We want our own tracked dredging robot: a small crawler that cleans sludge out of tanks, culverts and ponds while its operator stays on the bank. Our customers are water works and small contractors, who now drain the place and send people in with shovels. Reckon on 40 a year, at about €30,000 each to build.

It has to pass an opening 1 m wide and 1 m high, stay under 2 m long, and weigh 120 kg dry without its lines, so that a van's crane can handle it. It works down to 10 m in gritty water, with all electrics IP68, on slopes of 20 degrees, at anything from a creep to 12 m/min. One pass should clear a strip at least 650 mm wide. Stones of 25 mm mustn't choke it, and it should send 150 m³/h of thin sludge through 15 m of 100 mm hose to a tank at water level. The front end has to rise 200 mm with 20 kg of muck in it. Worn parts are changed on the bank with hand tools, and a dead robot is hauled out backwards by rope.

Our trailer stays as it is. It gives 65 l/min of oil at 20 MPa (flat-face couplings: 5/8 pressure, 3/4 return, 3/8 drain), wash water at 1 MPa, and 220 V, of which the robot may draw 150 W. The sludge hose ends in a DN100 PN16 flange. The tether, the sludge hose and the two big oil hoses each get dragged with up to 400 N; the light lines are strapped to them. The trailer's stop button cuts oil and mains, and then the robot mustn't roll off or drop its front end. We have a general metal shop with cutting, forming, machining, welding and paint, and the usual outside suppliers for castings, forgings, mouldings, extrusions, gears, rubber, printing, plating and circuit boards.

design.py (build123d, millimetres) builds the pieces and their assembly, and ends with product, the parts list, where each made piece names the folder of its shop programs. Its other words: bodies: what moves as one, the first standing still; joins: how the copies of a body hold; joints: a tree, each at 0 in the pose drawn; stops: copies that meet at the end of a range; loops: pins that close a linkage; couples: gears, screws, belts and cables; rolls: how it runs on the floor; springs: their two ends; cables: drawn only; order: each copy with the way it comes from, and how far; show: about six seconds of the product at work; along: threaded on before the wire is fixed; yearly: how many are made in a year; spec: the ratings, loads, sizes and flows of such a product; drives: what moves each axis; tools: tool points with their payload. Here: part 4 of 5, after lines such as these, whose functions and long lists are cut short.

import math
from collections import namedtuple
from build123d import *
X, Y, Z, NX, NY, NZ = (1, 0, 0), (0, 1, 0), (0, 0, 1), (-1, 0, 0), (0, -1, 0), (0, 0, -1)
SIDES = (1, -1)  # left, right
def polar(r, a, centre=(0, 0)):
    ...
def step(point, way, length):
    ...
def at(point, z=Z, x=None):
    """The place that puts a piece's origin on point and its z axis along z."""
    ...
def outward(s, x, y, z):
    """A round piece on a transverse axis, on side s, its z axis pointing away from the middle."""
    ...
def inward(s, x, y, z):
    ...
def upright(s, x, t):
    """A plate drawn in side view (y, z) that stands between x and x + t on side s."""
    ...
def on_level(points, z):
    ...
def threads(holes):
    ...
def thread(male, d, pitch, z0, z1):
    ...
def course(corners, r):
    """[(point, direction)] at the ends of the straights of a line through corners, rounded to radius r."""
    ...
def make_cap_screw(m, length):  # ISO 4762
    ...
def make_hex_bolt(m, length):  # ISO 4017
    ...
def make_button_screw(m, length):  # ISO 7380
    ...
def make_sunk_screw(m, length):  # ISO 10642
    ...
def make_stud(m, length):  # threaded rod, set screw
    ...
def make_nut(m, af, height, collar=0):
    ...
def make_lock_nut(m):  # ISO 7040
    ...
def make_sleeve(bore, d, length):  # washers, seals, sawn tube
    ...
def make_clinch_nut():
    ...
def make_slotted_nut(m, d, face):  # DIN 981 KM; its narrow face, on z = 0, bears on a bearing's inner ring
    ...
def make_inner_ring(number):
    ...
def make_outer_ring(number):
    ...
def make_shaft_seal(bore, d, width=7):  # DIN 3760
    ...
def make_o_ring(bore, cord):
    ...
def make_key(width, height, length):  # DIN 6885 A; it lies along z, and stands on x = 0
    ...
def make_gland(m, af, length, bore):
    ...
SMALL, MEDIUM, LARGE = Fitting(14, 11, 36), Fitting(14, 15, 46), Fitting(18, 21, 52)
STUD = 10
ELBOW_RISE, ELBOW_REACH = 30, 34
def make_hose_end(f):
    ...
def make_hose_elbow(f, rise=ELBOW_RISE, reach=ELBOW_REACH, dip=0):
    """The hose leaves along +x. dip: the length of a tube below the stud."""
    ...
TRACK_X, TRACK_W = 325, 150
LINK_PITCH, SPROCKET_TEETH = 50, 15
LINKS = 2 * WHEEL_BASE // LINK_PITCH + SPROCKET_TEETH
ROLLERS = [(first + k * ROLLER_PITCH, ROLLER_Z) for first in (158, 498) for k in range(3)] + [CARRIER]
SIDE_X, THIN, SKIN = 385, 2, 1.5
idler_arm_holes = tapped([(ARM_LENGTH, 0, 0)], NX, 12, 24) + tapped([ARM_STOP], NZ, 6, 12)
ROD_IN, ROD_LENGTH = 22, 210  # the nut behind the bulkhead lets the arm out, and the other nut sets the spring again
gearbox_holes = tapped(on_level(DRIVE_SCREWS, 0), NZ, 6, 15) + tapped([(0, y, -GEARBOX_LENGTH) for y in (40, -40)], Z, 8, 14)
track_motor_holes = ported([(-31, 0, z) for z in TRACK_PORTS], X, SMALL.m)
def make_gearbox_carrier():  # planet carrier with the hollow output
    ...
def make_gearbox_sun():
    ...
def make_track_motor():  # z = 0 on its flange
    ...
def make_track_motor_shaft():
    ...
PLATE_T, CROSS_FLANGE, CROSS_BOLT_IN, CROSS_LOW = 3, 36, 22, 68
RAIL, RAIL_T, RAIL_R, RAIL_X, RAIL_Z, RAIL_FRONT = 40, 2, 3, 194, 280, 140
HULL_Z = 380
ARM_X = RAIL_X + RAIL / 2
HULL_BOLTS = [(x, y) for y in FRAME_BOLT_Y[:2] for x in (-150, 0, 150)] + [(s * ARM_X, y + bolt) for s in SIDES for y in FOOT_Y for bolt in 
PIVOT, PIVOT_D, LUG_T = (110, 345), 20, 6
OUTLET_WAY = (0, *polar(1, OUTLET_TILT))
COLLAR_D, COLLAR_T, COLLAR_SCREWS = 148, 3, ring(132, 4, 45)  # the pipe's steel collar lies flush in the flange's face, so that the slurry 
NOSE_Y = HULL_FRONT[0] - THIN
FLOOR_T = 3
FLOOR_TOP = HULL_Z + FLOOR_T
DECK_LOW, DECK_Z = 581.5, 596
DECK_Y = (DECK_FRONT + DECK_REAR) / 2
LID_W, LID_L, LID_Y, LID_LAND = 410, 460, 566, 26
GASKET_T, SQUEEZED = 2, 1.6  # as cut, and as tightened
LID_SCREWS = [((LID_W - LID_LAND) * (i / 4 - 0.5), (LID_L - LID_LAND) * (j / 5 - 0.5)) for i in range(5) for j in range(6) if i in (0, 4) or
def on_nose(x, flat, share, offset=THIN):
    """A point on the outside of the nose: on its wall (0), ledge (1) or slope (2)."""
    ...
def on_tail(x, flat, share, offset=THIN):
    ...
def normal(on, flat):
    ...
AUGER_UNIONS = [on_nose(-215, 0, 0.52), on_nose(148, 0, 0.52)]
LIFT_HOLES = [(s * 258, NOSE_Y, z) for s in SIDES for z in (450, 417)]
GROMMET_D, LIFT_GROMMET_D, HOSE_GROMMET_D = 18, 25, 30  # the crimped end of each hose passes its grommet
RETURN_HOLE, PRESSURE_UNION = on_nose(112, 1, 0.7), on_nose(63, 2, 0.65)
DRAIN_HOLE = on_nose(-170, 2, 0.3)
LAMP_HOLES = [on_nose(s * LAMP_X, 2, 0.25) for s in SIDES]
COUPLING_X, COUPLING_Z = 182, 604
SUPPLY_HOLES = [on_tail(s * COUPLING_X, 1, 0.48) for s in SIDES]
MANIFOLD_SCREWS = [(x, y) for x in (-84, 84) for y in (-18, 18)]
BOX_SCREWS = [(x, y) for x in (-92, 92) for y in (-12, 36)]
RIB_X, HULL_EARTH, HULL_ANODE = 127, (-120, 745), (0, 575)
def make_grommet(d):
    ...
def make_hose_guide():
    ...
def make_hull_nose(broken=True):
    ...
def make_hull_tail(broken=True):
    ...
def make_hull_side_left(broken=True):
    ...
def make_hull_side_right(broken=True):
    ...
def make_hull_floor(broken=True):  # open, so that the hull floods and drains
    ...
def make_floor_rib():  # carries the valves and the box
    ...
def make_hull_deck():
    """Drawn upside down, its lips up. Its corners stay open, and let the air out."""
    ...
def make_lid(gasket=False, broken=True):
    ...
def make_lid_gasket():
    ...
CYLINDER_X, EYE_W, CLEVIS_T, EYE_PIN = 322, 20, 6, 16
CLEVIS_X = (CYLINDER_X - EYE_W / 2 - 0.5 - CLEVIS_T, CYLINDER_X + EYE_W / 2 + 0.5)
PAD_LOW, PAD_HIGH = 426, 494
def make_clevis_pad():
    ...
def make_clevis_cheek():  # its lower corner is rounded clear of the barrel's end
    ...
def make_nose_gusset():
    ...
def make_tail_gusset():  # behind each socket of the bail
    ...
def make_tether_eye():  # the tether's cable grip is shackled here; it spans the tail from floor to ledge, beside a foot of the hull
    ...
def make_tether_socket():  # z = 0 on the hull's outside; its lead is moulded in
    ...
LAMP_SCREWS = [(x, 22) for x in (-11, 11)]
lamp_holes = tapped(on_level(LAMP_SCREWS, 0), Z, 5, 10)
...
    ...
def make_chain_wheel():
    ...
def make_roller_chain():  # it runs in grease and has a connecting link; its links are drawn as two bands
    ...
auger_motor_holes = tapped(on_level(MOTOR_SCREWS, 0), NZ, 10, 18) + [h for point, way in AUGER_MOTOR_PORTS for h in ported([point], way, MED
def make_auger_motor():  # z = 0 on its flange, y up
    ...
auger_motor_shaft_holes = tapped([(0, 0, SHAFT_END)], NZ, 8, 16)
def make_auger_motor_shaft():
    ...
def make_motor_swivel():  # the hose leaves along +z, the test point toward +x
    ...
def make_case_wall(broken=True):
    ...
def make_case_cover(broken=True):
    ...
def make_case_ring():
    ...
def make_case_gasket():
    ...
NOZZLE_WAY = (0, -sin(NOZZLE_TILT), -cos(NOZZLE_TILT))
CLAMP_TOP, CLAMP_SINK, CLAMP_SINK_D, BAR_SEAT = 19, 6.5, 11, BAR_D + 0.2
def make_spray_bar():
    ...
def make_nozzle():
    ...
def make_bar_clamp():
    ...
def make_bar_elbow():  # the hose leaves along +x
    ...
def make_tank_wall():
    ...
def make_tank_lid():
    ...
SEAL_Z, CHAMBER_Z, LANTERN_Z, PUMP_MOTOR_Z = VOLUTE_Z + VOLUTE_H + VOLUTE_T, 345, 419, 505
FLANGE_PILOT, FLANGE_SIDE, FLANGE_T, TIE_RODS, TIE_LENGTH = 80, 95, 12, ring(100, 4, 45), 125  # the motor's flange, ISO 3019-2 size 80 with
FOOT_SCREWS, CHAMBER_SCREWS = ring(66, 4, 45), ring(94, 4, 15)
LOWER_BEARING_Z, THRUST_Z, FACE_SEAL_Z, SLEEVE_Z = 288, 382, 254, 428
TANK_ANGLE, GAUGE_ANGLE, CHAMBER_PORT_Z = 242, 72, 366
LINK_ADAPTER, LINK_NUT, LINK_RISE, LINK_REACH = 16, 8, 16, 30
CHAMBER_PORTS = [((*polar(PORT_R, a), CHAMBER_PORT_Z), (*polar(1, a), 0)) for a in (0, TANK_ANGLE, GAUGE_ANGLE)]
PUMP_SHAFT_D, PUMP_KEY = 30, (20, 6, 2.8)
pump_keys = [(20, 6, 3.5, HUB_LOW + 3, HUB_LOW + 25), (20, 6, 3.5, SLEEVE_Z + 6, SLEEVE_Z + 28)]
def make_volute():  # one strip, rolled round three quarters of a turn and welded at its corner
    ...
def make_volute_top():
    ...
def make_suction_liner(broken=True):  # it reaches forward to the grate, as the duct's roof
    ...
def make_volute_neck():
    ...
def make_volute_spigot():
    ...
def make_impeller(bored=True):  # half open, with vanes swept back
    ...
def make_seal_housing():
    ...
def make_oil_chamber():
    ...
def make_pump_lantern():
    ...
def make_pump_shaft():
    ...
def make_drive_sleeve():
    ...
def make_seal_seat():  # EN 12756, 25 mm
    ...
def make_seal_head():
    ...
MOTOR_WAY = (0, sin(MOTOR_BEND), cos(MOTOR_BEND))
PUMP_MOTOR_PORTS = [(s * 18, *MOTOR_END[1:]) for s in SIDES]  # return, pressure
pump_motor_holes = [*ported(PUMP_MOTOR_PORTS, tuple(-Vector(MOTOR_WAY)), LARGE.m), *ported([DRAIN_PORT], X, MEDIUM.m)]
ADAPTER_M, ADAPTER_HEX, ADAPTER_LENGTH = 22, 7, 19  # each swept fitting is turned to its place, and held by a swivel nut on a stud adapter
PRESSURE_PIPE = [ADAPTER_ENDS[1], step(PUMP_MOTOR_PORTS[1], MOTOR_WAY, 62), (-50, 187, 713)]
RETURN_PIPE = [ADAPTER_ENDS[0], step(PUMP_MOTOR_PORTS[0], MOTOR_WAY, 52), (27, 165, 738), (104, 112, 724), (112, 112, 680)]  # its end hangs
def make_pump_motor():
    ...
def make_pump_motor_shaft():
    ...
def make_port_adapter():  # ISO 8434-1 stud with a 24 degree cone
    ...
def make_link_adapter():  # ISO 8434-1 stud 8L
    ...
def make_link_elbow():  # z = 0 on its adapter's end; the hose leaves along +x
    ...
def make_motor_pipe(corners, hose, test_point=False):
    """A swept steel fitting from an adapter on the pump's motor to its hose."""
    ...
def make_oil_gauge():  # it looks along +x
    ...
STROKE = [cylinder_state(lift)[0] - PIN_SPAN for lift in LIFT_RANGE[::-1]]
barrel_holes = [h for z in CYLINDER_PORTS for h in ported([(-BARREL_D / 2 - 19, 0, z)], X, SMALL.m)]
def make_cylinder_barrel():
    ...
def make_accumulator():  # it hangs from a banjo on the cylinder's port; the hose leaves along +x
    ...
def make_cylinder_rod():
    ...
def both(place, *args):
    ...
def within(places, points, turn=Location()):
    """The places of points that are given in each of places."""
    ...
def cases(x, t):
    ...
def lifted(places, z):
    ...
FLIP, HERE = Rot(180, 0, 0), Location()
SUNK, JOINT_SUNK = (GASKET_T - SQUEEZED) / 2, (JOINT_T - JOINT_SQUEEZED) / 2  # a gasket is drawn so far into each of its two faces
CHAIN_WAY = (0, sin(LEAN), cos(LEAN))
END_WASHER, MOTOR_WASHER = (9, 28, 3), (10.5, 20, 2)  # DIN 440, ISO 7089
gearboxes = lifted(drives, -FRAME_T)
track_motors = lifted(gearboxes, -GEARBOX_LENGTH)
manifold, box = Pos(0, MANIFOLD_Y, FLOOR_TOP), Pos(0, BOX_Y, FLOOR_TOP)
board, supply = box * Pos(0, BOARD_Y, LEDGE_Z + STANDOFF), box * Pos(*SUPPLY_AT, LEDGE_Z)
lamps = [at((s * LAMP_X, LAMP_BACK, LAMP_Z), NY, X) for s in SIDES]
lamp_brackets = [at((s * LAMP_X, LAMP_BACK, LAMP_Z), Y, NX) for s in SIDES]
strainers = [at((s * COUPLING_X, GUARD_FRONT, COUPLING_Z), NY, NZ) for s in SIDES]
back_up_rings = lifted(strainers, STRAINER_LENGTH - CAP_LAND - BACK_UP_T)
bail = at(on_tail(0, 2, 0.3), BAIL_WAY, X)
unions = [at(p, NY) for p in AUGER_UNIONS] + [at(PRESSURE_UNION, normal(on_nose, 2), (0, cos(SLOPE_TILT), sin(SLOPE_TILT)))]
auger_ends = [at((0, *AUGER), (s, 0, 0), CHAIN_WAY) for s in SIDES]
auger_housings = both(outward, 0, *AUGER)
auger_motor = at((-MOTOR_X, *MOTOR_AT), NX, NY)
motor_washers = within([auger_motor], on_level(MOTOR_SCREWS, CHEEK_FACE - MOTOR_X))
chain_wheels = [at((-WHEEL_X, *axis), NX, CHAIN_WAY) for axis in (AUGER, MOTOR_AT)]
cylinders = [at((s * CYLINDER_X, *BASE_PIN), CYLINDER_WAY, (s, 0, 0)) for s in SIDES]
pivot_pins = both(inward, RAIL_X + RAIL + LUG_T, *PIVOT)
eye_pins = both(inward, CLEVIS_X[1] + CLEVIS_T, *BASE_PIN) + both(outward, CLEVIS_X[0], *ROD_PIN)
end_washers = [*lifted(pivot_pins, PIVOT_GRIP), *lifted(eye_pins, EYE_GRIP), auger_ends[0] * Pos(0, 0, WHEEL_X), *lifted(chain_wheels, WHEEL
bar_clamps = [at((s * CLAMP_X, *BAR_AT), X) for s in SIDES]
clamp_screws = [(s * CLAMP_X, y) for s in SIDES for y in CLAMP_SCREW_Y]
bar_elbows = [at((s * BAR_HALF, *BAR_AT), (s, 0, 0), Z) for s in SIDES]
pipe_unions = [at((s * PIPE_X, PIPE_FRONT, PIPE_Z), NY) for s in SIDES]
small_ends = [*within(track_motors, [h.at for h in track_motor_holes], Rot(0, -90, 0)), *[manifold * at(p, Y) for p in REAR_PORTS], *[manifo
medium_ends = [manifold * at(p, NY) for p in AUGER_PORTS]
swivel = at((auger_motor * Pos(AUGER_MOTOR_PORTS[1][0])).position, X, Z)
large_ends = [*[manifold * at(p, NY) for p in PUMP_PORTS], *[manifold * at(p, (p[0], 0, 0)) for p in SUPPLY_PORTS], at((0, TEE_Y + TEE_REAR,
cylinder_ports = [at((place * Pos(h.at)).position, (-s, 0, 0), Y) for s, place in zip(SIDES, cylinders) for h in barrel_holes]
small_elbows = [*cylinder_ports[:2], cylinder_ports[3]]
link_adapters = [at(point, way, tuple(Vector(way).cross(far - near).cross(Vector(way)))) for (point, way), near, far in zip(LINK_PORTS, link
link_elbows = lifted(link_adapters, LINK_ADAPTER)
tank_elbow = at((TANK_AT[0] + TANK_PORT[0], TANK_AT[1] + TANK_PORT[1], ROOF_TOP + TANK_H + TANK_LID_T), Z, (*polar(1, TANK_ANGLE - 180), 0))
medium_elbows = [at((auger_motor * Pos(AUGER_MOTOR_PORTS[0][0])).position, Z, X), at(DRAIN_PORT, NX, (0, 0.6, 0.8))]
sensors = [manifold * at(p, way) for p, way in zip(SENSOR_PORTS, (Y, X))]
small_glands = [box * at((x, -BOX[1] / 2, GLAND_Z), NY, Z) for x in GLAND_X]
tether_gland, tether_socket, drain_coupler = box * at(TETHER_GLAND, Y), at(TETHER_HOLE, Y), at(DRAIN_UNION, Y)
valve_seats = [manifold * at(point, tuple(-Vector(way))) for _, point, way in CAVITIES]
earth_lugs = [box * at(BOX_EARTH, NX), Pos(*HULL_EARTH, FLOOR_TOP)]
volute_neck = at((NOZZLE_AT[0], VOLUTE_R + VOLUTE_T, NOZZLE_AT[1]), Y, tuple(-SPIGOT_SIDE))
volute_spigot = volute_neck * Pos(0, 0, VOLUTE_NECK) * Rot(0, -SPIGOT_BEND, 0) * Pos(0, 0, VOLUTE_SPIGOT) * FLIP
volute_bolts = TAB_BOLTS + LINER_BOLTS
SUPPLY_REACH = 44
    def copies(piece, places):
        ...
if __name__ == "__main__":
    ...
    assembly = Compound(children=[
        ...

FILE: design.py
        *copies(make_gearbox_carrier(), gearboxes),  # Gearbox carrier
        *copies(make_gearbox_sun(), gearboxes),  # Gearbox sun
        *copies(make_track_motor(), track_motors),  # Track motor
        *copies(make_track_motor_shaft(), track_motors),  # Track motor shaft
        *copies(make_cap_screw(8, 20), within(track_motors, [(0, 40, -10), (0, -40, -10)], FLIP)),  # Track motor screw
        Pos(0, 0, HULL_Z) * make_hull_floor(),  # Hull floor-1
        HERE * make_hull_nose(),  # Hull nose-1
        HERE * make_hull_tail(),  # Hull tail-1
        Rot(0, 0, 90) * make_hull_side_left(),  # Hull side left-1
        Rot(0, 0, -90) * make_hull_side_right(),  # Hull side right-1
        at((0, DECK_Y, DECK_Z), NZ, NX) * make_hull_deck(),  # Hull deck-1
        *copies(make_nose_gusset(), both(upright, CYLINDER_X - PLATE_T / 2, PLATE_T)),  # Nose gusset
        *copies(make_tail_gusset(), both(upright, BAIL_HALF - PLATE_T / 2, PLATE_T)),  # Tail gusset
        *copies(make_floor_rib(), both(upright, RIB_X, PLATE_T)),  # Floor rib
        *copies(make_clevis_pad(), [at((s * CYLINDER_X, NOSE_Y, (PAD_LOW + PAD_HIGH) / 2), NY) for s in SIDES]),  # Clevis pad
        *copies(make_clevis_cheek(), [upright(s, x, CLEVIS_T) for s in SIDES for x in CLEVIS_X]),  # Clevis cheek
        *copies(make_clinch_nut(), [Pos(*p, FLOOR_TOP) for p in HULL_BOLTS] + [at((*HULL_EARTH, HULL_Z), NZ)]),  # Floor nut
        *copies(make_clinch_nut(), [at((x, LID_Y + y, DECK_Z - SKIN), NZ) for x, y in LID_SCREWS]),  # Deck nut
        *copies(make_clinch_nut(), [at((*p, ROOF_Z), NZ) for p in clamp_screws]),  # Roof nut
        *copies(make_hex_bolt(6, 12), [at((*p, HULL_Z - PLATE_T), NZ) for p in HULL_BOLTS]),  # Hull bolt
        Pos(0, LID_Y, DECK_Z - SUNK) * make_lid_gasket(),  # Lid gasket-1
        Pos(0, LID_Y, DECK_Z + SQUEEZED) * make_lid(),  # Lid-1
        *copies(make_hex_bolt(6, 12), [Pos(x, LID_Y + y, DECK_Z + SQUEEZED + SKIN) for x, y in LID_SCREWS]),  # Lid bolt
        *copies(make_grommet(GROMMET_D), [at(p, normal(on_nose, 2)) for p in LAMP_HOLES]),  # Grommet
        *copies(make_grommet(LIFT_GROMMET_D), [at(p, NY) for p in LIFT_HOLES] + [at(DRAIN_HOLE, normal(on_nose, 2))]),  # Lift grommet
        *copies(make_grommet(HOSE_GROMMET_D), [at(p, normal(on_tail, 1)) for p in SUPPLY_HOLES]),  # Hose grommet
        at(RETURN_HOLE, normal(on_nose, 1)) * make_hose_guide(),  # Hose guide-1
        *copies(make_lamp_bracket(), lamp_brackets),  # Lamp bracket
        *copies(make_lamp_body(), lamps),  # Lamp body
        *copies(make_lamp_mask(), lamps),  # Lamp mask
        *copies(make_cap_screw(5, 12), within(lamp_brackets, on_level(LAMP_SCREWS, PLATE_T))),  # Lamp screw
        HERE * make_water_pipe_left(),  # Water pipe left-1
        HERE * make_water_pipe_right(),  # Water pipe right-1
        Pos(0, TEE_Y, TEE_Z) * make_water_tee(),  # Water tee-1
        *copies(make_pipe_stand(), [at((s * PIPE_X, y, PIPE_Z), (0, -s, 0), (s, 0, 0)) for s in SIDES for y in STAND_Y]),  # Pipe stand
        *copies(make_pipe_union(), pipe_unions),  # Pipe union
        *copies(make_coupling_cheek(), [upright(s, x, PLATE_T) for s in SIDES for x in (COUPLING_X - GUARD_HALF - PLATE_T, COUPLING_X + GUARD_HALF)]),  # Coupling cheek
        *copies(make_coupling_guard(), [Pos(s * COUPLING_X, 0, 0) for s in SIDES]),  # Coupling guard
        *copies(make_strainer_body(), strainers),  # Strainer body
        *copies(make_strainer_basket(), lifted(strainers, BASKET_Z)),  # Strainer basket
        *copies(make_strainer_cap(), lifted(strainers, STRAINER_LENGTH)),  # Strainer cap
        *copies(make_o_ring(45, 2), lifted(back_up_rings, -CAP_RING_ROOM / 2)),  # Strainer O-ring
        *copies(make_sleeve(CAP_GROOVE_D, STRAINER_BORE, BACK_UP_T), back_up_rings),  # Back-up ring
        *copies(make_cap_screw(6, 25), within(strainers, on_level(CAP_SCREWS, STRAINER_LENGTH + CAP_T))),  # Strainer screw
        *copies(make_cap_screw(5, 12), within(strainers, on_level(GUARD_SCREWS, -PLATE_T), FLIP)),  # Guard screw
        strainers[0] * Pos(0, 0, -SPIGOT_LENGTH) * FLIP * make_oil_coupler(27, 32),  # Oil coupler-1
        strainers[1] * Pos(0, 0, -SPIGOT_LENGTH) * FLIP * make_oil_coupler(30, 36),  # Return coupler-1
        drain_coupler * make_drain_coupler(),  # Drain coupler-1
        *copies(make_hose_elbow(LARGE, SUPPLY_RISE, SUPPLY_REACH), lifted(strainers, STRAINER_LENGTH + 30)),  # Supply elbow
        *copies(make_bail_socket(), within([bail], [(s * BAIL_HALF, 0, 0) for s in SIDES])),  # Bail socket
        bail * make_bail(),  # Recovery bail-1
        *copies(make_bulkhead_union(20, MEDIUM.hose), unions[:2]),  # Auger union
        unions[2] * make_bulkhead_union(24, LARGE.hose, elbow=True),  # Pressure union-1
        *copies(make_nut(20, 30, 10), within([*unions[:2], drain_coupler], [(0, 0, -THIN)], FLIP)),  # Union nut M20
        *copies(make_nut(24, 36, 12), within(unions[2:], [(0, 0, -THIN)], FLIP)),  # Union nut M24
        manifold * make_manifold(),  # Manifold-1
        *copies(make_hex_bolt(6, 12), within([manifold], on_level(MANIFOLD_SCREWS, -FLOOR_T), FLIP)),  # Manifold bolt
        valve_seats[0] * make_valve(C08_4, 2),  # Lift valve-1
        *copies(make_valve(C08_4, 2), valve_seats[1:4]),  # Directional valve
        valve_seats[4] * make_valve(C08_2, 0),  # Relief valve-1
        valve_seats[5] * make_valve(C10_2, 1),  # Pump valve-1
        valve_seats[6] * make_valve(C10_3, 0),  # Reducing valve-1
        *copies(make_stud(WAY_D + 0.08, 6), [manifold * at(h.at, tuple(-Vector(h.along))) for h in CROSS_WAYS]),  # Expander plug
        manifold * at(GALLERY_END, NX) * make_screw_plug(),  # Gallery plug-1
        sensors[0] * make_oil_sensor(),  # Oil pressure sensor-1
        sensors[1] * make_oil_sensor(),  # Oil temperature sensor-1
        *copies(make_hose_end(SMALL), small_ends),  # Small hose end
        *copies(make_hose_end(MEDIUM), medium_ends),  # Medium hose end
        *copies(make_hose_end(LARGE), large_ends),  # Large hose end
        *copies(make_hose_elbow(SMALL), small_elbows),  # Small elbow
        tank_elbow * make_hose_elbow(SMALL, dip=TANK_H - 8),  # Tank elbow-1
        *copies(make_hose_elbow(MEDIUM), medium_elbows),  # Medium elbow
        box * make_electronics_box(),  # Electronics box-1
        *copies(make_cap_screw(4, 10), within([box], on_level(BOX_SCREWS, -FLOOR_T), FLIP) + within([box], on_level(BOX_COVER_SCREWS, BOX[2] + PLATE_T))),  # Box screw
        box * Pos(0, 0, BOX[2] - BOX_GROOVE[1] / 2) * make_box_o_ring(),  # Box O-ring-1
        box * Pos(0, 0, BOX[2]) * make_box_cover(),  # Box cover-1
        *copies(make_standoff(), within([board], on_level(BOARD_SCREWS, -STANDOFF))),  # Standoff
        board * make_control_board(),  # Control board-1
        supply * make_power_supply(),  # Power supply-1
        box * Pos(*TILT_SCREW, LEDGE_Z) * make_tilt_sensor(),  # Tilt sensor-1
        *copies(make_cap_screw(3, 6), within([board], on_level(BOARD_SCREWS, BOARD[2])) + [box * Pos(*EARTH_SCREW, LEDGE_Z + 1)]),  # Board screw
        *copies(make_cap_screw(3, 8), within([supply], on_level(SUPPLY_SCREWS, 3)) + [box * Pos(*TILT_SCREW, LEDGE_Z + 3)]),  # Module screw
        box * Pos(*EARTH_SCREW, LEDGE_Z) * make_sleeve(3.2, 8, 1),  # Earth lug-1
        *copies(make_sleeve(6.4, 12, 1), earth_lugs),  # Bonding lug
        *copies(make_hex_bolt(6, 10), lifted(earth_lugs, 1)),  # Bonding bolt
        *copies(make_gland(12, 15, 22, 6.5), small_glands),  # Gland M12
        tether_gland * make_gland(16, 19, 25, 10.5),  # Gland M16-1
        tether_socket * make_tether_socket(),  # Tether socket-1
        upright(1, RAIL_X + RAIL, CLEVIS_T) * make_tether_eye(),  # Tether eye-1
        tether_socket * Pos(0, 0, -THIN) * FLIP * make_nut(16, 24, 8),  # Socket nut-1
        HERE * make_hood_shell(),  # Hood shell-1
        *copies(make_hood_rib(), both(upright, HOOD_RIB_X, HOOD_RIB_T)),  # Hood rib
        hood_floor * make_cutting_edge(),  # Cutting edge-1
        *copies(make_sunk_screw(4, 8), within([hood_floor], on_level(EDGE_SCREWS, PLATE_T))),  # Edge screw
        Pos(0, 0, ROOF_Z) * make_hood_roof(),  # Hood roof-1
        upright(1, HOOD_HALF, CHEEK_T) * make_hood_cheek_left(),  # Hood cheek left-1
        upright(-1, HOOD_HALF, CHEEK_T) * make_hood_cheek_right(),  # Hood cheek right-1
        *copies(make_lift_arm(), both(upright, ARM_X - ARM_T / 2, ARM_T)),  # Lift arm
        *copies(make_arm_boss(), both(outward, ARM_X - BOSS_LENGTH / 2, *PIVOT)),  # Arm boss
        *copies(make_pivot_bush(), [p for s in SIDES for p in (outward(s, ARM_X - BOSS_LENGTH / 2, *PIVOT), inward(s, ARM_X + BOSS_LENGTH / 2, *PIVOT))]),  # Pivot bush
        *copies(make_pivot_pin(), pivot_pins),  # Pivot pin
        *copies(make_eye_pin(), eye_pins),  # Eye pin
        *copies(make_sleeve(*END_WASHER), end_washers),  # End washer
        *copies(make_hex_bolt(8, 16), lifted(end_washers, END_WASHER[2])),  # End bolt, thread lock
        *copies(make_hood_lug_left(), [upright(1, x, CLEVIS_T) for x in CLEVIS_X]),  # Hood lug left
        *copies(make_hood_lug_right(), [upright(-1, x, CLEVIS_T) for x in CLEVIS_X]),  # Hood lug right
        *copies(make_cylinder_barrel(), cylinders),  # Cylinder barrel
        *copies(make_cylinder_rod(), cylinders),  # Cylinder rod
        cylinder_ports[2] * make_accumulator(),  # Accumulator-1
        HERE * make_duct_floor(),  # Duct floor-1
        *copies(make_duct_side(), both(upright, DUCT_HALF, DUCT_T)),  # Duct side
        hood_slope * make_suction_grate(),  # Suction grate-1
        *copies(make_button_screw(6, 20), within([hood_slope], on_level(GRATE_SCREWS, PLATE_T))),  # Grate screw
        *copies(make_lock_nut(6), within([hood_slope], on_level(GRATE_SCREWS, -GRATE_T), FLIP)),  # Grate nut
        *copies(make_pump_tab(), [Pos(*p, SEAL_Z) for p in TAB_BOLTS]),  # Pump tab
        Pos(*TANK_AT, ROOF_TOP) * make_tank_wall(),  # Tank wall-1
        Pos(*TANK_AT, ROOF_TOP + TANK_H) * make_tank_lid(),  # Tank lid-1
        at((-CORE_LENGTH / 2, *AUGER), X, CHAIN_WAY) * make_auger_tube(),  # Auger tube-1
        *copies(make_flight_right_hand(), [outward(1, FLIGHT_START + k * AUGER_PITCH / 2, *AUGER) * Rot(0, 0, FLIGHT_PHASE[1] + 180 * k) for k in range(FLIGHT_COUNT)]),  # Flight right hand
        *copies(make_flight_left_hand(), [outward(-1, FLIGHT_START + k * AUGER_PITCH / 2, *AUGER) * Rot(0, 0, FLIGHT_PHASE[-1] + 180 * k) for k in range(FLIGHT_COUNT)]),  # Flight left hand
        *copies(make_paddle(), [at((0, *AUGER), (0, *polar(1, a + 90)), (0, *polar(1, a))) for a in (PADDLE_TILT, PADDLE_TILT - 180)]),  # Paddle
        *copies(make_paddle_web(), [at((s * (PADDLE_W / 2 - FLIGHT_T), *AUGER), (s, 0, 0), (0, *polar(1, PADDLE_TILT))) for s in SIDES]),  # Paddle web
        *copies(make_auger_plug(), lifted(auger_ends, STUB_X)),  # Auger plug
        auger_ends[0] * make_idle_stub(),  # Idle stub-1
        auger_ends[1] * make_drive_stub(),  # Drive stub-1
        *copies(make_fitted_bolt(), within(auger_ends, [(CORE_D / 2, 0, CROSS_BOLT_X)], Rot(0, 90, 0))),  # Cross bolt
        *copies(make_lock_nut(10), within(auger_ends, [(-CORE_D / 2, 0, CROSS_BOLT_X)], Rot(0, -90, 0))),  # Cross nut
        *copies(make_auger_housing(), auger_housings),  # Auger housing
        *copies(make_housing_gasket(), lifted(auger_housings, CHEEK_FACE - JOINT_SUNK)),  # Housing gasket
        *copies(make_hex_bolt(6, 12), within(auger_housings, on_level(HOUSING_SCREWS, HOOD_HALF), FLIP)),  # Housing bolt
        *copies(make_shaft_seal(STUB_D, 47), both(inward, AUGER_BEARING_X, *AUGER)),  # Auger seal
        *copies(make_inner_ring(6205), lifted(auger_ends, AUGER_BEARING_X) + [Pos(0, 0, LOWER_BEARING_Z)]),  # Bearing 6205 inner ring
        *copies(make_outer_ring(6205), lifted(auger_ends, AUGER_BEARING_X) + [Pos(0, 0, LOWER_BEARING_Z)]),  # Bearing 6205 outer ring
        auger_ends[1] * Pos(8.5, 0, stub_key[3]) * make_key(8, 7, 32),  # Stub key-1
        *copies(make_chain_wheel(), chain_wheels),  # Chain wheel
        chain_wheels[0] * Pos(0, 0, TOOTH_X + TOOTH_W / 2) * make_roller_chain(),  # Roller chain-1
        auger_motor * Pos(0, 0, JOINT_SQUEEZED) * make_motor_pad(),  # Motor pad-1
        auger_motor * Pos(0, 0, -JOINT_SUNK) * make_motor_gasket(),  # Motor gasket-1
        auger_motor * make_auger_motor(),  # Auger motor-1
        at((-MOTOR_X, *MOTOR_AT), NX, CHAIN_WAY) * make_auger_motor_shaft(),  # Auger motor shaft-1
        *copies(make_sleeve(*MOTOR_WASHER), motor_washers),  # Motor washer
        *copies(make_hex_bolt(10, 30), lifted(motor_washers, MOTOR_WASHER[2])),  # Auger motor screw
        swivel * make_motor_swivel(),  # Motor swivel-1
        *copies(make_case_gasket(), cases(CHEEK_FACE - SUNK, GASKET_T)),  # Case gasket
        *copies(make_case_ring(), cases(CASE_X, CASE_RING_T)),  # Case ring
        *copies(make_case_wall(), cases(CASE_X, CASE_DEPTH)),  # Case wall
        *copies(make_case_cover(), cases(CASE_X + CASE_DEPTH, CASE_COVER_T)),  # Case cover
        *copies(make_hex_bolt(5, 12), [inward(s, HOOD_HALF, *on_case(*p)) for s in SIDES for p in CASE_SCREWS]),  # Case bolt
        at((-BAR_HALF, *BAR_AT), X, NOZZLE_WAY) * make_spray_bar(),  # Spray bar-1
        *copies(make_nozzle(), [at(step((x, *BAR_AT), NOZZLE_WAY, BAR_D / 2), NOZZLE_WAY) for x in NOZZLE_X]),  # Nozzle
        *copies(make_bar_clamp(), bar_clamps),  # Bar clamp
        *copies(make_cap_screw(6, 20), [Pos(*p, BAR_AT[1] + CLAMP_TOP - CLAMP_SINK) for p in clamp_screws]),  # Clamp screw
        *copies(make_stud(6, 10), [at((s * CLAMP_X, BAR_AT[0], BAR_AT[1] - BAR_D / 2 - 10), NZ) for s in SIDES]),  # Set screw
        *copies(make_bar_elbow(), bar_elbows),  # Bar elbow
        Pos(0, 0, LINER_Z) * make_suction_liner(),  # Suction liner-1
        HERE * make_volute(),  # Volute-1
        Pos(0, 0, SEAL_Z - VOLUTE_T) * make_volute_top(),  # Volute top-1

        volute_neck * make_volute_neck(),  # Volute neck-1
        volute_spigot * make_volute_spigot(),  # Volute spigot-1
        *copies(make_cap_screw(6, 130), [at(p, NZ) for p in on_level(volute_bolts, LINER_Z)]),  # Volute bolt
        *copies(make_lock_nut(6), [Pos(*p) for p in on_level(TAB_BOLTS, SEAL_Z + TAB_T) + on_level(LINER_BOLTS, SEAL_Z)]),  # Volute nut
        *copies(make_cap_screw(6, 20), [at(p, NZ) for p in on_level(FOOT_SCREWS, SEAL_Z - VOLUTE_T)]),  # Volute screw
        HERE * make_impeller(),  # Impeller-1
        HERE * make_pump_shaft(),  # Pump shaft-1
        *copies(make_key(6, 6, 22), [Pos(6.5, 0, key[3]) for key in pump_keys]),  # Pump key
        HERE * make_seal_housing(),  # Seal housing-1
        Pos(0, 0, FACE_SEAL_Z) * make_seal_seat(),  # Face seal seat-1
        Pos(0, 0, FACE_SEAL_Z + 8) * make_seal_head(),  # Face seal head-1
        Pos(0, 0, CHAMBER_Z + 3.9) * make_o_ring(79, 2),  # Chamber O-ring-1
        HERE * make_oil_chamber(),  # Oil chamber-1
        at((0, 0, THRUST_Z - 1), NZ) * make_shaft_seal(PUMP_SHAFT_D, 42),  # Chamber seal-1
        *copies(make_cap_screw(5, 90), [Pos(*p, LANTERN_Z) for p in CHAMBER_SCREWS]),  # Chamber screw
        *copies(make_inner_ring(7205), [Pos(0, 0, THRUST_Z + z) for z in (0, 15)]),  # Thrust bearing inner ring
        *copies(make_outer_ring(7205), [Pos(0, 0, THRUST_Z + z) for z in (0, 15)]),  # Thrust bearing outer ring
        Pos(0, 0, THRUST_Z + 30) * make_slotted_nut(25, 38, 32),  # Pump shaft nut-1
        HERE * make_drive_sleeve(),  # Drive sleeve-1
        HERE * make_pump_lantern(),  # Pump lantern-1
        *copies(make_stud(8, TIE_LENGTH), [Pos(*p, LANTERN_Z - 12 + TIE_LENGTH) for p in TIE_RODS]),  # Tie rod
        *copies(make_lock_nut(8), [Pos(*p, PUMP_MOTOR_Z + FLANGE_T) for p in TIE_RODS]),  # Tie nut
        HERE * make_pump_motor(),  # Pump motor-1
        HERE * make_pump_motor_shaft(),  # Pump motor shaft-1
        *copies(make_port_adapter(), [at(p, MOTOR_WAY, (0, MOTOR_WAY[2], -MOTOR_WAY[1])) for p in PUMP_MOTOR_PORTS]),  # Port adapter
        *copies(make_link_adapter(), link_adapters),  # Link adapter
        *copies(make_link_elbow(), link_elbows),  # Link elbow
        HERE * make_motor_pipe(PRESSURE_PIPE, 24),  # Pressure pipe-1
        HERE * make_motor_pipe(RETURN_PIPE, 24, test_point=True),  # Return pipe-1
        at(*CHAMBER_PORTS[2], (*polar(1, GAUGE_ANGLE - 90), 0)) * make_oil_gauge(),  # Oil gauge-1
    ])


# ---------------------------------------------------------------- the product
GREEN, BLACK, YELLOW, BLUE, BRIGHT, STAINLESS = "#9ad41c paint", "#1b1c1e paint", "#e6c800 paint", "#2279bd paint", "aluminium", "stainless steel"
HARD = "dark grey aluminium"  # hard anodised
SHEET, BAR, TUBE, BENT_TUBE, INOX = "aluminium 5052-H32", "aluminium 6061-T6", "aluminium 6063-T6", "aluminium 6061-T4", "stainless steel 304"


def made(material, finish, *names):
    return {name: {"folder": name.lower().replace(" ", "_"), "material": material, "finish": finish} for name in names}


def bought(what, grams, finish=STAINLESS, material=INOX, threads=None, **more):
    return {"bought": what, "grams": grams, "finish": finish, "material": material, **({"threads": threads} if threads else {}), **more}


def standard(what, *names, finish=STAINLESS):
    return {name: {"bought": what, "finish": finish, **({"material": INOX} if "BEARING" not in what else {})} for name in names}


def fitting(what, m, grams, length=STUD, pitch=1.5):
    return bought(what, grams, threads=thread(True, m, pitch, 0, -length))


def cartridge(what, grams, cavity, finish=STAINLESS):
    return bought(what, grams, finish, threads=thread(True, cavity.thread, cavity.pitch, 0, 3 - cavity.thread_depth))


def n(name, *numbers):
    """Names of copies, by their numbers or ranges of them."""
    return [f"{name}-{k}" for item in numbers for k in (item if isinstance(item, range) else [item])]


def every(name, count):
    return n(name, range(1, count + 1))


def share(name, side, count):
    """The copies on the left (side 1) or right (side 2), of which each side has count."""
    return n(name, range((side - 1) * count + 1, side * count + 1))


def pairs(kind, first, second):
    first, second = [[names] if isinstance(names, str) else names for names in (first, second)]
    return [[a, b, kind] for a, b in zip(first * (len(second) if len(first) == 1 else 1), second * (len(first) if len(second) == 1 else 1))]


def put(names, way=None, travel=150):
    return {"put": [names] if isinstance(names, str) else names, **({"from": tuple(way), "travel": travel} if way else {})}


def led(names, *moves):
    return {"put": [names] if isinstance(names, str) else names, "path": list(moves)}


def singly(names, way, travel=150):
    return [put(name, way, travel) for name in names]


def group(name, *steps):
    return {"group": name, "steps": list(steps)}


def spot(place, x=0, y=0, z=0):
    return tuple((place * Pos(x, y, z)).position)


def round_cap(x, z):
    """The moves that lead a screw from under the left strainer's cap round its boss, inside the bracket's channel."""
    x, z = x - COUPLING_X, z - COUPLING_Z
    s = 1 if x > -1 else -1
    return [] if z > -1 else [(25 * s, 0, 5), (15 * s, 0, 15)] if abs(x) < 1 else [(18 * s, 0, 10)]


def hose(d, bodies, corners, r=None, finish="black rubber"):
    """A hose or cable through corners; of two bodies, each has half of it."""
    marks, bodies = course(corners, r or 3.2 * d), [bodies] if isinstance(bodies, str) else bodies
    return {"d": d, "finish": finish, "through": [[bodies[k * len(bodies) // len(marks)], tuple(point), tuple(way)] for k, (point, way) in enumerate(marks)]}


def arch(d, bodies, start, points, end, finish="black rubber"):
    """A hose that hangs free: it leaves start and end, each a mouth and a point before it, and passes smoothly through points."""
    chain = [Vector(p) for p in (start[0], *points, end[0])]
    ways = [Vector(start[1]) - chain[0], *[(b - a).normalized() + (c - b).normalized() for a, b, c in zip(chain, chain[1:], chain[2:])], chain[-1] - Vector(end[1])]
    return {"d": d, "finish": finish, "through": [[bodies[k * len(bodies) // len(chain)], tuple(point), tuple(way.normalized())] for k, (point, way) in enumerate(zip(chain, ways))]}


def leaving(place, length, lead):
    """The mouth of a straight fitting, and the first corner of its hose."""
    return [spot(place, z=length), spot(place, z=length + lead)]


def from_elbow(place, lead, rise=ELBOW_RISE, reach=ELBOW_REACH):
    return [spot(place, reach, 0, rise), spot(place, reach + lead, 0, rise)]


def from_pipe(corners, lead):
    return [corners[-1], step(corners[-1], Vector(corners[-1]) - Vector(corners[-2]), lead)]


def from_union(place, lead):
    return [spot(place, z=-34), spot(place, z=-34 - lead)]


def to_board(k, lead=25):
    """Through gland k to its plug on the board."""
    return [spot(small_glands[k], z=22 + lead), spot(small_glands[k], z=-17)]


GEARBOX = "planetary gearbox 4:1, size 90, hollow output 25, sealed, 160 N m"
TRACK_MOTOR = "orbital hydraulic motor BMM 50 cm3, 40 N m, with two cross-line relief valves set to 6 MPa"
AUGER_MOTOR = "orbital hydraulic motor BMP 125 cm3, 260 N m at 16 MPa, C flange"
PUMP_MOTOR = "bent-axis hydraulic piston motor 20 cm3, 58 N m at 19 MPa, ISO 3019-2 flange 80, with overrun check valve"
CYLINDER = f"double-acting hydraulic cylinder 32/18 x {STROKE[1] - STROKE[0]:.0f}, 16 MPa, with a counterbalance valve in its rod side, set to 7 MPa, pilot ratio 4.5:1"
THRUST_BEARING = "angular contact ball bearing 7205 B-2RS, greased for life"
COIL = "potted submersible coil 24 V 19 W, IP68 to 20 m, with moulded lead"
LAMP = "underwater LED lamp 24 V 21 W IP68"
FACE_SEAL = "mechanical face seal 25 mm, silicon carbide"
ROLLER_COUNT = len(ROLLERS)
NAMES = {1: "left", 2: "right"}
END_BOLT, HUB_SCREW = "End bolt, thread lock", "Hub cover screw, thread lock"

pieces = {
    **made(SHEET, GREEN, "Cross plate", "Rear plate", "Pivot lug", "Hull floor", "Hull nose", "Hull tail", "Hull side left", "Hull side right", "Hull deck", "Nose gusset", "Clevis pad",
           "Rail brace", "Tail gusset", "Floor rib", "Tether eye",
           "Clevis cheek", "Lid", "Lamp bracket", "Pipe stand", "Coupling cheek", "Coupling guard", "Hood shell", "Hood roof", "Hood cheek left", "Hood cheek right", "Lift arm", "Hood lug left",
           "Hood lug right", "Hood rib", "Pump tab", "Outlet flange", "Outlet stay", "Stay brace", "Tank lid", "Motor pad", "Case ring", "Case wall", "Case cover"),
    **made(SHEET, BLACK, "Frame plate", "Frame shelf", "Guide bulkhead", "Spring bulkhead", "End bulkhead", "Roller bearer", "Carrier lug", "Side plate", "Idler web", "Sprocket web"),
    **made(SHEET, BRIGHT, "Box cover"),
    **made(TUBE, GREEN, "Chassis rail", "Hull foot", "Spray bar", "Tank wall"),
    **made(BENT_TUBE, GREEN, "Water pipe left", "Water pipe right", "Hose rest"),
    **made(TUBE, BLACK, "Wheel rim"),
    **made(TUBE, BRIGHT, "Bail socket"),
    **made(BENT_TUBE, BRIGHT, "Recovery bail"),
    **made(BAR, GREEN, "Water tee", "Strainer cap", "Arm boss", "Auger housing", "Bar clamp", "Hose guide"),
    **made(BAR, BLACK, "Idler arm", "Idler hub", "Drive housing", "Sprocket hub"),
    **made(BAR, BRIGHT, "Spring seat", "Strainer body", "Electronics box", "Oil chamber", "Pump lantern"),
    **made(BAR, YELLOW, "Seal housing"),
    **made(BAR, BRIGHT, "Idler axle", "Manifold"),
    **made(BAR, HARD, "Roller collar"),
    **made("acetal (POM)", "black plastic", "Roller", "Hub cover"),
    **made(INOX, GREEN, "Auger tube", "Flight right hand", "Flight left hand", "Paddle", "Paddle web", "Auger plug"),
    **made(INOX, STAINLESS, "Pivot pin", "Eye pin", "Track spring", "Idler sleeve"),
    **made("stainless steel 420", STAINLESS, "Roller axle", "Drive shaft", "Idle stub", "Drive stub", "Pump shaft", "Impeller"),  # the bar is bought tempered to 600 MPa
    **made("wear steel 450 HB", BLACK, "Sprocket", "Suction liner", "Volute", "Volute top", "Duct floor", "Duct side"),
    **made("wear steel 450 HB", GREEN, "Cutting edge", "Suction grate"),
    **made("steel C45", "blackened steel", "Chain wheel", "Drive sleeve"),
    **made("phosphor bronze", "bronze", "Pivot bush"),
    **made("structural steel S355", BLACK, "Volute spigot", "Outlet pipe", "Outlet collar", "Volute neck"),
    **made("rubber NBR", "black rubber", "Lid gasket", "Case gasket", "Motor gasket", "Housing gasket"),
    **made("FR4", "green plastic", "Control board"),
    # Stainless screws are of class A4-80. Each one that has no lock nut goes in with thread lock, which also seals an open thread
    **standard("ISO4017 M8x20", "Frame bolt"), **standard("ISO4017 M8x16", END_BOLT), **standard(f"ROD M8x{TIE_LENGTH}", "Tie rod"),
    **standard("ISO4017 M6x12", "Hull bolt", "Lid bolt", "Manifold bolt", "Housing bolt"), **standard("ISO4017 M5x12", "Case bolt"),
    **standard("ISO7040 M8", "Frame nut", "Tie nut"), **standard("ISO7040 M10", "Cross nut"), **standard("ISO7040 M12", "Lock nut M12", "Tension nut"), **standard("ISO4017 M6x10", "Bonding bolt"),
    **standard("ISO7040 M6", "Grate nut", "Anode nut", "Volute nut"), **standard("ISO4035 M16x1.5", "Socket nut"), **standard("ISO4035 M10", "Axle nut"),
    **standard("ISO4035 M20x1.5", "Union nut M20"), **standard("TAPPING 4.2x9.5", "Side plate screw"), **standard("CLINCH M6", "Floor nut", "Deck nut", "Roof nut"), **standard(f"ROD M12x{ROD_LENGTH}", "Tension rod"),
    **standard("ISO7380 M6x12", "Roller screw"), **standard("ISO7380 M8x30", "Idler screw", finish="blackened steel"), **standard("ISO4026 M6x10", "Set screw"),
    **standard("ISO4762 M3x6", "Board screw"), **standard("ISO4762 M3x8", "Module screw"), **standard("ISO4762 M4x10", "Box screw"), **standard("ISO4762 M3x8", HUB_SCREW, finish="blackened steel"),
    **standard("ISO4762 M5x12", "Lamp screw", "Guard screw"), **standard("ISO4762 M5x90", "Chamber screw"), **standard("ISO4762 M6x20", "Volute screw", "Clamp screw"),
    **standard("ISO4762 M6x25", "Drive screw", "Strainer screw"), **standard("ISO4762 M6x130", "Volute bolt"), **standard("ISO4762 M8x20", "Track motor screw"), **standard("ISO4762 M8x60", "Sprocket screw"),
    **standard("ISO4017 M10x30", "Auger motor screw"), **standard("ISO7089 M10", "Motor washer"), **standard("ISO4762 M6x10", "Stop screw"), **standard("ISO7380 M6x20", "Grate screw"),
    **standard("ISO10642 M4x8", "Collar screw"), **standard("ISO10642 M4x8", "Edge screw", finish=GREEN),
    # The ball bearings of rollers, idlers and auger are stainless and sealed on both sides (2RS)
    **{f"Bearing {number} {part} ring": {"bought": f"BEARING {number}", "finish": "blackened steel"} for number in (6902, 6001, 6004, 6205) for part in ("inner", "outer")},
    "Strainer O-ring": {"bought": "ORING 45x2"}, "Chamber O-ring": {"bought": "ORING 79x2"}, "Pilot O-ring": {"bought": "ORING 51x2"},
    "Box O-ring": bought("O-ring 200x2", 2, "black rubber", "rubber NBR"), "Back-up ring": bought("endless back-up ring for O-ring 45x2, hard NBR, 35 MPa", 0.4, "black rubber", "rubber NBR"),
    "Gland M12": bought("cable gland IP68 M12x1.5", 6, "black plastic", "PA6", thread(True, 12, 1.5, 0, -8)),
    "Gland M16": bought("cable gland IP68 M16x1.5", 9, "black plastic", "PA6", thread(True, 16, 1.5, 0, -8)),
    "Tether socket": fitting("subsea bulkhead connector, 6 pins, 300 V 10 A, with moulded lead, M16x1.5", 16, 95, 14),
    "Anode": bought("sacrificial anode, aluminium-zinc-indium, 40 x 12, with M6 stud", 40, "zinc steel", "aluminium A356", thread(True, 6, 1, 0, -17)),
    "Grease nipple": fitting("grease nipple DIN 71412 A M6", 6, 3, 5.5, 1), "Expander plug": bought("expander sealing plug 6 mm, 35 MPa", 1),
    "Cross bolt": bought("fitted bolt DIN 609 M10x70", 60, threads=thread(True, 10, 1.5, -54, -70)),
    "Standoff": bought("hexagon standoff M3x6, male and female", 1, "brass", "brass C360", thread(True, 3, 0.5, 0, -5) + thread(False, 3, 0.5, STANDOFF, 0.8)),
    "Union nut M24": bought("bulkhead nut M24x1.5", 55, threads=thread(False, 24, 1.5, 0, 12)),
    "Drive shaft nut": bought("slotted lock nut KM6 M30x1.5, set with thread lock", 43, "steel", "steel C45", thread(False, 30, 1.5, 0, 7)),
    "Pump shaft nut": bought("slotted lock nut KM5 M25x1.5, set with thread lock", 28, "steel", "steel C45", thread(False, 25, 1.5, 0, 7)),
    "End washer": bought("washer DIN 440 M8", 13),
    "Earth lug": bought("ring terminal M3 for the earth wire", 0.4, "brass", "copper"), "Bonding lug": bought("tinned ring terminal M6 for the earth strap", 0.7, "zinc steel", "copper"),
    **{name: bought(f"parallel key DIN 6885 A {size}", grams, "steel", "alloy steel 42CrMo4") for name, size, grams in (("Drive key", "8x7x36", 15), ("Stub key", "8x7x32", 13))},
    "Pump key": bought("parallel key DIN 6885 A 6x6x22", 6),
    "Taper bearing cone": bought("taper roller bearing 32006 X", 60, "steel", "bearing steel 100Cr6"), "Taper bearing cup": bought("taper roller bearing 32006 X", 110, "steel", "bearing steel 100Cr6"),
    "Thrust bearing inner ring": bought(THRUST_BEARING, 55, "steel", "bearing steel 100Cr6"),
    "Thrust bearing outer ring": bought(THRUST_BEARING, 75, "steel", "bearing steel 100Cr6"),
    **{name: bought(f"radial shaft seal {size}, twin lip, for 0.5 MPa", grams, "black rubber", "rubber NBR")
       for name, size, grams in (("Drive seal", "37x55x7", 14), ("Auger seal", "32x47x7", 10), ("Roller seal", "17x28x5", 4), ("Idler seal", "25x42x7", 10), ("Chamber seal", "30x42x7", 8))},
    "Face seal seat": bought(FACE_SEAL, 18), "Face seal head": bought(FACE_SEAL, 50),
    **{name: bought(f"rubber grommet {d - 5}/{d}", grams, "black rubber", "rubber NBR") for name, d, grams in (("Grommet", GROMMET_D, 2), ("Lift grommet", LIFT_GROMMET_D, 3), ("Hose grommet", HOSE_GROMMET_D, 4))},
    "Hose cuff": bought("T-bolt hose clamp 112 mm on the cuff of the slurry hose", 190),
    "Rubber track": bought(f"rubber track {TRACK_W} x {LINK_PITCH} x {LINKS}, fabric cords", 8600, "black rubber", "rubber NR"),
    "Roller chain": bought("high-strength roller chain 60H, 32 links, 48 kN", 1100, "steel", "alloy steel 42CrMo4"),
    "Gearbox housing": bought(GEARBOX, 1700, BLACK, BAR, threads(gearbox_holes)), "Gearbox carrier": bought(GEARBOX, 850, "steel", "alloy steel 42CrMo4"), "Gearbox sun": bought(GEARBOX, 130, "steel", "alloy steel 42CrMo4"),
    "Track motor": bought(TRACK_MOTOR, 2350, BLUE, "cast iron", threads(track_motor_holes)), "Track motor shaft": bought(TRACK_MOTOR, 200, "steel", "alloy steel 42CrMo4"),
    "Auger motor": bought(AUGER_MOTOR, 5150, BLUE, "cast iron", threads(auger_motor_holes)), "Auger motor shaft": bought(AUGER_MOTOR, 900, "steel", "alloy steel 42CrMo4", threads(auger_motor_shaft_holes)),
    "Pump motor": bought(PUMP_MOTOR, 5300, "#2c2f31 paint", "cast iron", threads(pump_motor_holes)), "Pump motor shaft": bought(PUMP_MOTOR, 500, "steel", "alloy steel 42CrMo4"),
    "Cylinder barrel": bought(CYLINDER, 920, BLUE, "structural steel S355", threads(barrel_holes)), "Cylinder rod": bought(CYLINDER, 500, "chrome", "steel C45"),
    **{name: cartridge(f"proportional 4/3 cartridge valve size 08, {centre}, 2 x {COIL}", 540, C08_4, "black plastic")
       for name, centre in (("Directional valve", "closed centre"), ("Lift valve", "A and B to T at centre"))},
    "Pump valve": cartridge(f"proportional cartridge flow valve size 10, 50 l/min, 21 MPa, {COIL}", 390, C10_2, "black plastic"),
    "Reducing valve": cartridge("cartridge reducing and relieving valve size 10, 20 to 16 MPa", 230, C10_3),
    "Relief valve": cartridge("differential-area cartridge relief valve size 08, side inlet, set to 2 MPa", 140, C08_2),
    "Oil pressure sensor": fitting("pressure sensor 25 MPa, 0.5 to 4.5 V, IP68", SENSOR_M, 70, 9), "Oil temperature sensor": fitting("temperature sensor NTC 10k, IP68", SENSOR_M, 60, 9),
    "Oil gauge": fitting("pressure gauge 30 mm, 0.25 MPa", SMALL.m, 45), "Gallery plug": fitting("screw plug ISO 9974-4 M16x1.5, 40 MPa", SENSOR_M, 25),
    "Tilt sensor": bought("two-axis tilt sensor module 5 V", 8, "black plastic", "ABS"),
    "Power supply": bought("enclosed power supply 220 V AC to 24 V DC 240 W, fused", 240, BRIGHT, SHEET),
    "Lamp body": bought(LAMP, 480, BRIGHT, "aluminium A380", threads(lamp_holes)), "Lamp mask": bought(LAMP, 20, "#23282a plastic", "PC"),
    "Small hose end": fitting("hose end DN6, M14x1.5", SMALL.m, 42), "Medium hose end": fitting("hose end DN10, M14x1.5", MEDIUM.m, 60), "Large hose end": fitting("hose end DN13, M18x1.5", LARGE.m, 105),
    "Small elbow": fitting("hose elbow DN6, M14x1.5", SMALL.m, 60), "Medium elbow": fitting("hose elbow DN10, M14x1.5", MEDIUM.m, 75), "Supply elbow": fitting("long hose elbow DN13, M18x1.5", LARGE.m, 160),
    "Accumulator": {**fitting("piston accumulator 0.04 l, 21 MPa, on a banjo with hose end DN6", SMALL.m, 420), "finish": BLUE},
    "Motor swivel": fitting("swivel hose end DN10 with test point, M14x1.5", MEDIUM.m, 260),
    "Bar elbow": fitting("long hose elbow DN13, M22x1.5", 22, 220, 12), "Tank elbow": fitting("hose elbow DN6 with dip tube, M14x1.5", SMALL.m, 70),
    "Oil coupler": fitting("flat-face oil coupler ISO 16028, 5/8 inch", 22, 230, 16), "Return coupler": fitting("flat-face oil coupler ISO 16028, 3/4 inch", 22, 280, 16),
    "Drain coupler": fitting("flat-face oil coupler ISO 16028, 3/8 inch, on a bulkhead hose union DN10, M20x1.5", 20, 160, 16),
    "Port adapter": bought("stud adapter M18x1.5 to 15L", 50, threads=thread(True, LARGE.m, 1.5, 0, -STUD) + thread(True, ADAPTER_M, 1.5, ADAPTER_HEX, ADAPTER_LENGTH)),
    "Link adapter": bought("stud adapter M14x1.5 to 8L", 28, threads=thread(True, SMALL.m, 1.5, 0, -STUD) + thread(True, SMALL.m, 1.5, 6, LINK_ADAPTER)),
    "Link elbow": bought("swept hose elbow DN6 with swivel nut 8L", 42, threads=thread(False, SMALL.m, 1.5, 0, -LINK_NUT)),
    "Auger union": fitting("bulkhead hose union DN10, M20x1.5", 20, 130, 16),
    "Pressure union": fitting("bulkhead hose elbow DN13, M24x1.5", 24, 290, 16), "Pipe union": bought("cutting-ring union 20 mm with hose end DN13", 160),
    **{name: bought(what, grams, threads=[{"male": False, "d": ADAPTER_M, "pitch": 1.5, "from": pipe[0], "to": step(pipe[0], MOTOR_WAY, -10)}])
       for name, what, grams, pipe in (("Pressure pipe", "swept hose elbow DN13 with swivel nut 15L", 200, PRESSURE_PIPE), ("Return pipe", "swept hose elbow DN13 with swivel nut 15L and test point", 280, RETURN_PIPE))},
    "Nozzle": bought("flat jet nozzle M8x1", 22, GREEN, threads=thread(True, 8, 1, 0, -7)), "Strainer basket": bought("oil strainer basket 150 micron, with bypass valve 0.1 MPa", 40),
}
pieces["Idler arm"]["threads"] = threads(idler_arm_holes)

bodies, joints, couples, joins, motors, stops, springs = {"frame": ["Cross plate-1"]}, [], [], [], [], [], []
order = [put("Cross plate-2"), put("Cross plate-1", NY), put("Rear plate-1", Y), put("Chassis rail-1", X), put("Chassis rail-2", NX), put("Rail brace-1", NX, 40), put("Rail brace-2", X, 40),
         put(every("Hull foot", 4), Z), put(every("Pivot lug", 4), NY), put("Hose rest-1", NZ)]
joins += [["Outlet pipe-1", "Outlet collar-1", "weld"], ["Hose cuff-2", "Outlet pipe-1", "clamp"]]  # all welds are TIG

# Hull, valves and electrics; the hull is bolted on while the rails can be reached from below
HULL_WALLS = ["Hull nose-1", "Hull side left-1", "Hull tail-1", "Hull side right-1"]
NOSE_UP, LEDGE_UP = normal(on_nose, 2), normal(on_nose, 1)
FLOOR_NUTS, DECK_NUTS = every("Floor nut", len(HULL_BOLTS) + 1), every("Deck nut", len(LID_SCREWS))
PLUGS = every("Expander plug", len(CROSS_WAYS))
joins += [
    *pairs("weld", "Hull floor-1", HULL_WALLS + every("Nose gusset", 2) + every("Tail gusset", 2) + every("Floor rib", 2)), *pairs("weld", "Hull deck-1", HULL_WALLS), *pairs("weld", HULL_WALLS, HULL_WALLS[1:] + HULL_WALLS[:1]),
    *pairs("weld", "Hull nose-1", every("Nose gusset", 2) + every("Clevis pad", 2) + every("Lamp bracket", 2) + ["Hose guide-1"]), *pairs("weld", n("Clevis pad", 1, 1, 2, 2), every("Clevis cheek", 4)),
    *pairs("weld", "Hull tail-1", every("Coupling cheek", 4) + every("Bail socket", 2) + every("Tail gusset", 2) + every("Outlet stay", 2) + ["Tether eye-1"]), *pairs("weld", "Outlet flange-1", every("Outlet stay", 2)),
    *pairs("weld", "Stay brace-1", every("Outlet stay", 2)), *pairs("weld", n("Coupling guard", 1, 1, 2, 2), every("Coupling cheek", 4)), *pairs("weld", "Recovery bail-1", every("Bail socket", 2)),
    *[join for side, name in NAMES.items() for stand in share("Pipe stand", side, 2) for join in pairs("weld", stand, [f"Hull side {name}-1", f"Water pipe {name}-1"])],
    *pairs("weld", "Water tee-1", ["Water pipe left-1", "Water pipe right-1"]),
    *pairs("crimp", every("Pipe union", 2), ["Water pipe left-1", "Water pipe right-1"]),  # the union's nut drives a cutting ring into the pipe
    *pairs("press", "Hull floor-1", FLOOR_NUTS), *pairs("press", "Hull deck-1", DECK_NUTS),
    *pairs("snap", "Hull nose-1", every("Grommet", 2) + every("Lift grommet", 5)), *pairs("snap", "Hull tail-1", every("Hose grommet", 2)),
    *pairs("press", "Manifold-1", PLUGS)]
order += [
    group("deck", put("Hull deck-1"), put(DECK_NUTS, NZ, 30)),
    group("water pipes", put("Water tee-1"), put("Water pipe left-1", X, 30), put("Water pipe right-1", NX, 30), put(n("Pipe stand", 2, 4), NY, 400), put(n("Pipe stand", 1, 3), NY, 100)),
    group("hull", put("Hull floor-1"), put(FLOOR_NUTS[:-1], Z, 30), put(FLOOR_NUTS[-1], NZ, 30), put(every("Floor rib", 2), NZ, 30), put("Hull nose-1", NY, 200),
          put(every("Nose gusset", 2), Y, 900), put(every("Tail gusset", 2), Z), put("Hull side left-1", X, 200), put("Hull side right-1", NX, 200), put("Hull tail-1", Y, 200),
          put("@deck", Z), put(every("Clevis pad", 2), NY), put(every("Clevis cheek", 4), NY), put(every("Lamp bracket", 2), NOSE_UP), put("Hose guide-1", LEDGE_UP, 30),
          put(every("Coupling cheek", 4), Y, 400), put(every("Coupling guard", 2), Z),
          put(every("Bail socket", 2), BAIL_WAY, 400), put("Recovery bail-1", BAIL_WAY, 300), put("Tether eye-1", Y), put(every("Outlet stay", 2), Y), put("Stay brace-1", (0, 2, 1), 300), put("Outlet flange-1", Y), put("@water pipes", Z, 200)),
    put("@hull", Z, 300), put(every("Hull bolt", len(HULL_BOLTS)), NZ, 330),
    group("outlet", put("Outlet pipe-1"), put("Outlet collar-1", OUTLET_WAY, 30)), put("@outlet", OUTLET_WAY), put(every("Collar screw", len(COLLAR_SCREWS)), OUTLET_WAY, 40),
    put(every("Lift grommet", 4), NY), put([*every("Grommet", 2), "Lift grommet-5"], NOSE_UP, 30), put(every("Hose grommet", 2), normal(on_tail, 1), 30),
    put(every("Auger union", 2), NY), put("Pressure union-1", NOSE_UP),
    *[led(f"Union nut M20-{k + 1}", (0, 80, 0), (-point[0], 0, 0), (0, 0, -450)) for k, point in enumerate(AUGER_UNIONS)],
    led("Union nut M24-1", step((0, 0, 0), NOSE_UP, -50), (0, 100, 0), (0, 0, -520)),
    put(["Tether socket-1", "Drain coupler-1"], Y), led("Socket nut-1", (0, -30, 0), (0, -300, 0), (0, 0, 250)), led("Union nut M20-3", (0, -300, 0), (0, 0, 250)),
    *[put([f"Lamp body-{side}", f"Lamp mask-{side}"], NY) for side in NAMES], put(every("Lamp screw", 4), Y, 60),
    *[move for side, name in NAMES.items() for move in (
        group(f"{name} strainer", put(f"Strainer body-{side}"), put(f"Strainer basket-{side}", NY, 80)), led(f"@{name} strainer", (0, -SPIGOT_LENGTH - 2, 0), (0, 0, 150)),
        put(share("Guard screw", side, len(GUARD_SCREWS)), Y, 100),
        group(f"{name} strainer cap", put(f"Strainer cap-{side}"), put(f"Back-up ring-{side}", Y, 20), put(f"Strainer O-ring-{side}", Y, 20), put(f"Supply elbow-{side}", NY, 40)),
        led(f"@{name} strainer cap", (0, -9.5, 0), (0, 0, 150)),
        *[led(screw, (0, -28, 0), *round_cap(*spot(strainers[0], *point)[::2]), (0, 0, 150)) for screw, point in zip(share("Strainer screw", side, len(CAP_SCREWS)), CAP_SCREWS)])],
    put(["Oil coupler-1", "Return coupler-1"], Y), put("Large hose end-5", Y, 200),
    group("electrics", put("Electronics box-1"), put(every("Standoff", len(BOARD_SCREWS)), Z, 60), put(["Control board-1", "Power supply-1", "Tilt sensor-1", "Earth lug-1"], Z, 60), put(every("Board screw", 7) + every("Module screw", 5), Z, 60),
          put(every("Gland M12", 9), NY, 30), put("Gland M16-1", Y, 30), put("Box O-ring-1", Z, 30), put("Box cover-1", Z, 30), put(n("Box screw", range(5, 15)), Z, 30)),
    led("@electrics", (0, 0, 10), (0, -100, 0), (0, 0, 260)), put(every("Box screw", 4), NZ, 30), put("Anode-5", Z, 250), put("Anode nut-5", NZ, 40),
    put("Bonding lug-1", NX, 20), put("Bonding bolt-1", NX, 30), put("Bonding lug-2", Z, 80), put("Bonding bolt-2", Z, 80),
    group("valve bank", put("Manifold-1"), *[put(plug, tuple(-Vector(h.along)), 20) for plug, h in zip(PLUGS, CROSS_WAYS)], put(every("Directional valve", 3) + ["Lift valve-1", "Pump valve-1", "Relief valve-1"], Z, 90),
          put("Reducing valve-1", X, 70), put(n("Small hose end", range(5, 11)), Y, 30), put(n("Small hose end", 11, 12) + every("Medium hose end", 2) + every("Large hose end", 2), NY, 30),
          put("Gallery plug-1", NX, 30), put("Oil pressure sensor-1", Y, 30), put("Oil temperature sensor-1", X, 30)),
    put("@valve bank", Z, 260), put(every("Manifold bolt", 4), NZ, 30), led("Large hose end-3", (20, 0, 0), (0, 0, 60), (-70, 100, 0), (0, 0, 200)),
    led("Large hose end-4", (-20, 0, 0), (0, -45, 0), (0, 0, 100), (50, -60, 0), (0, 0, 200))]
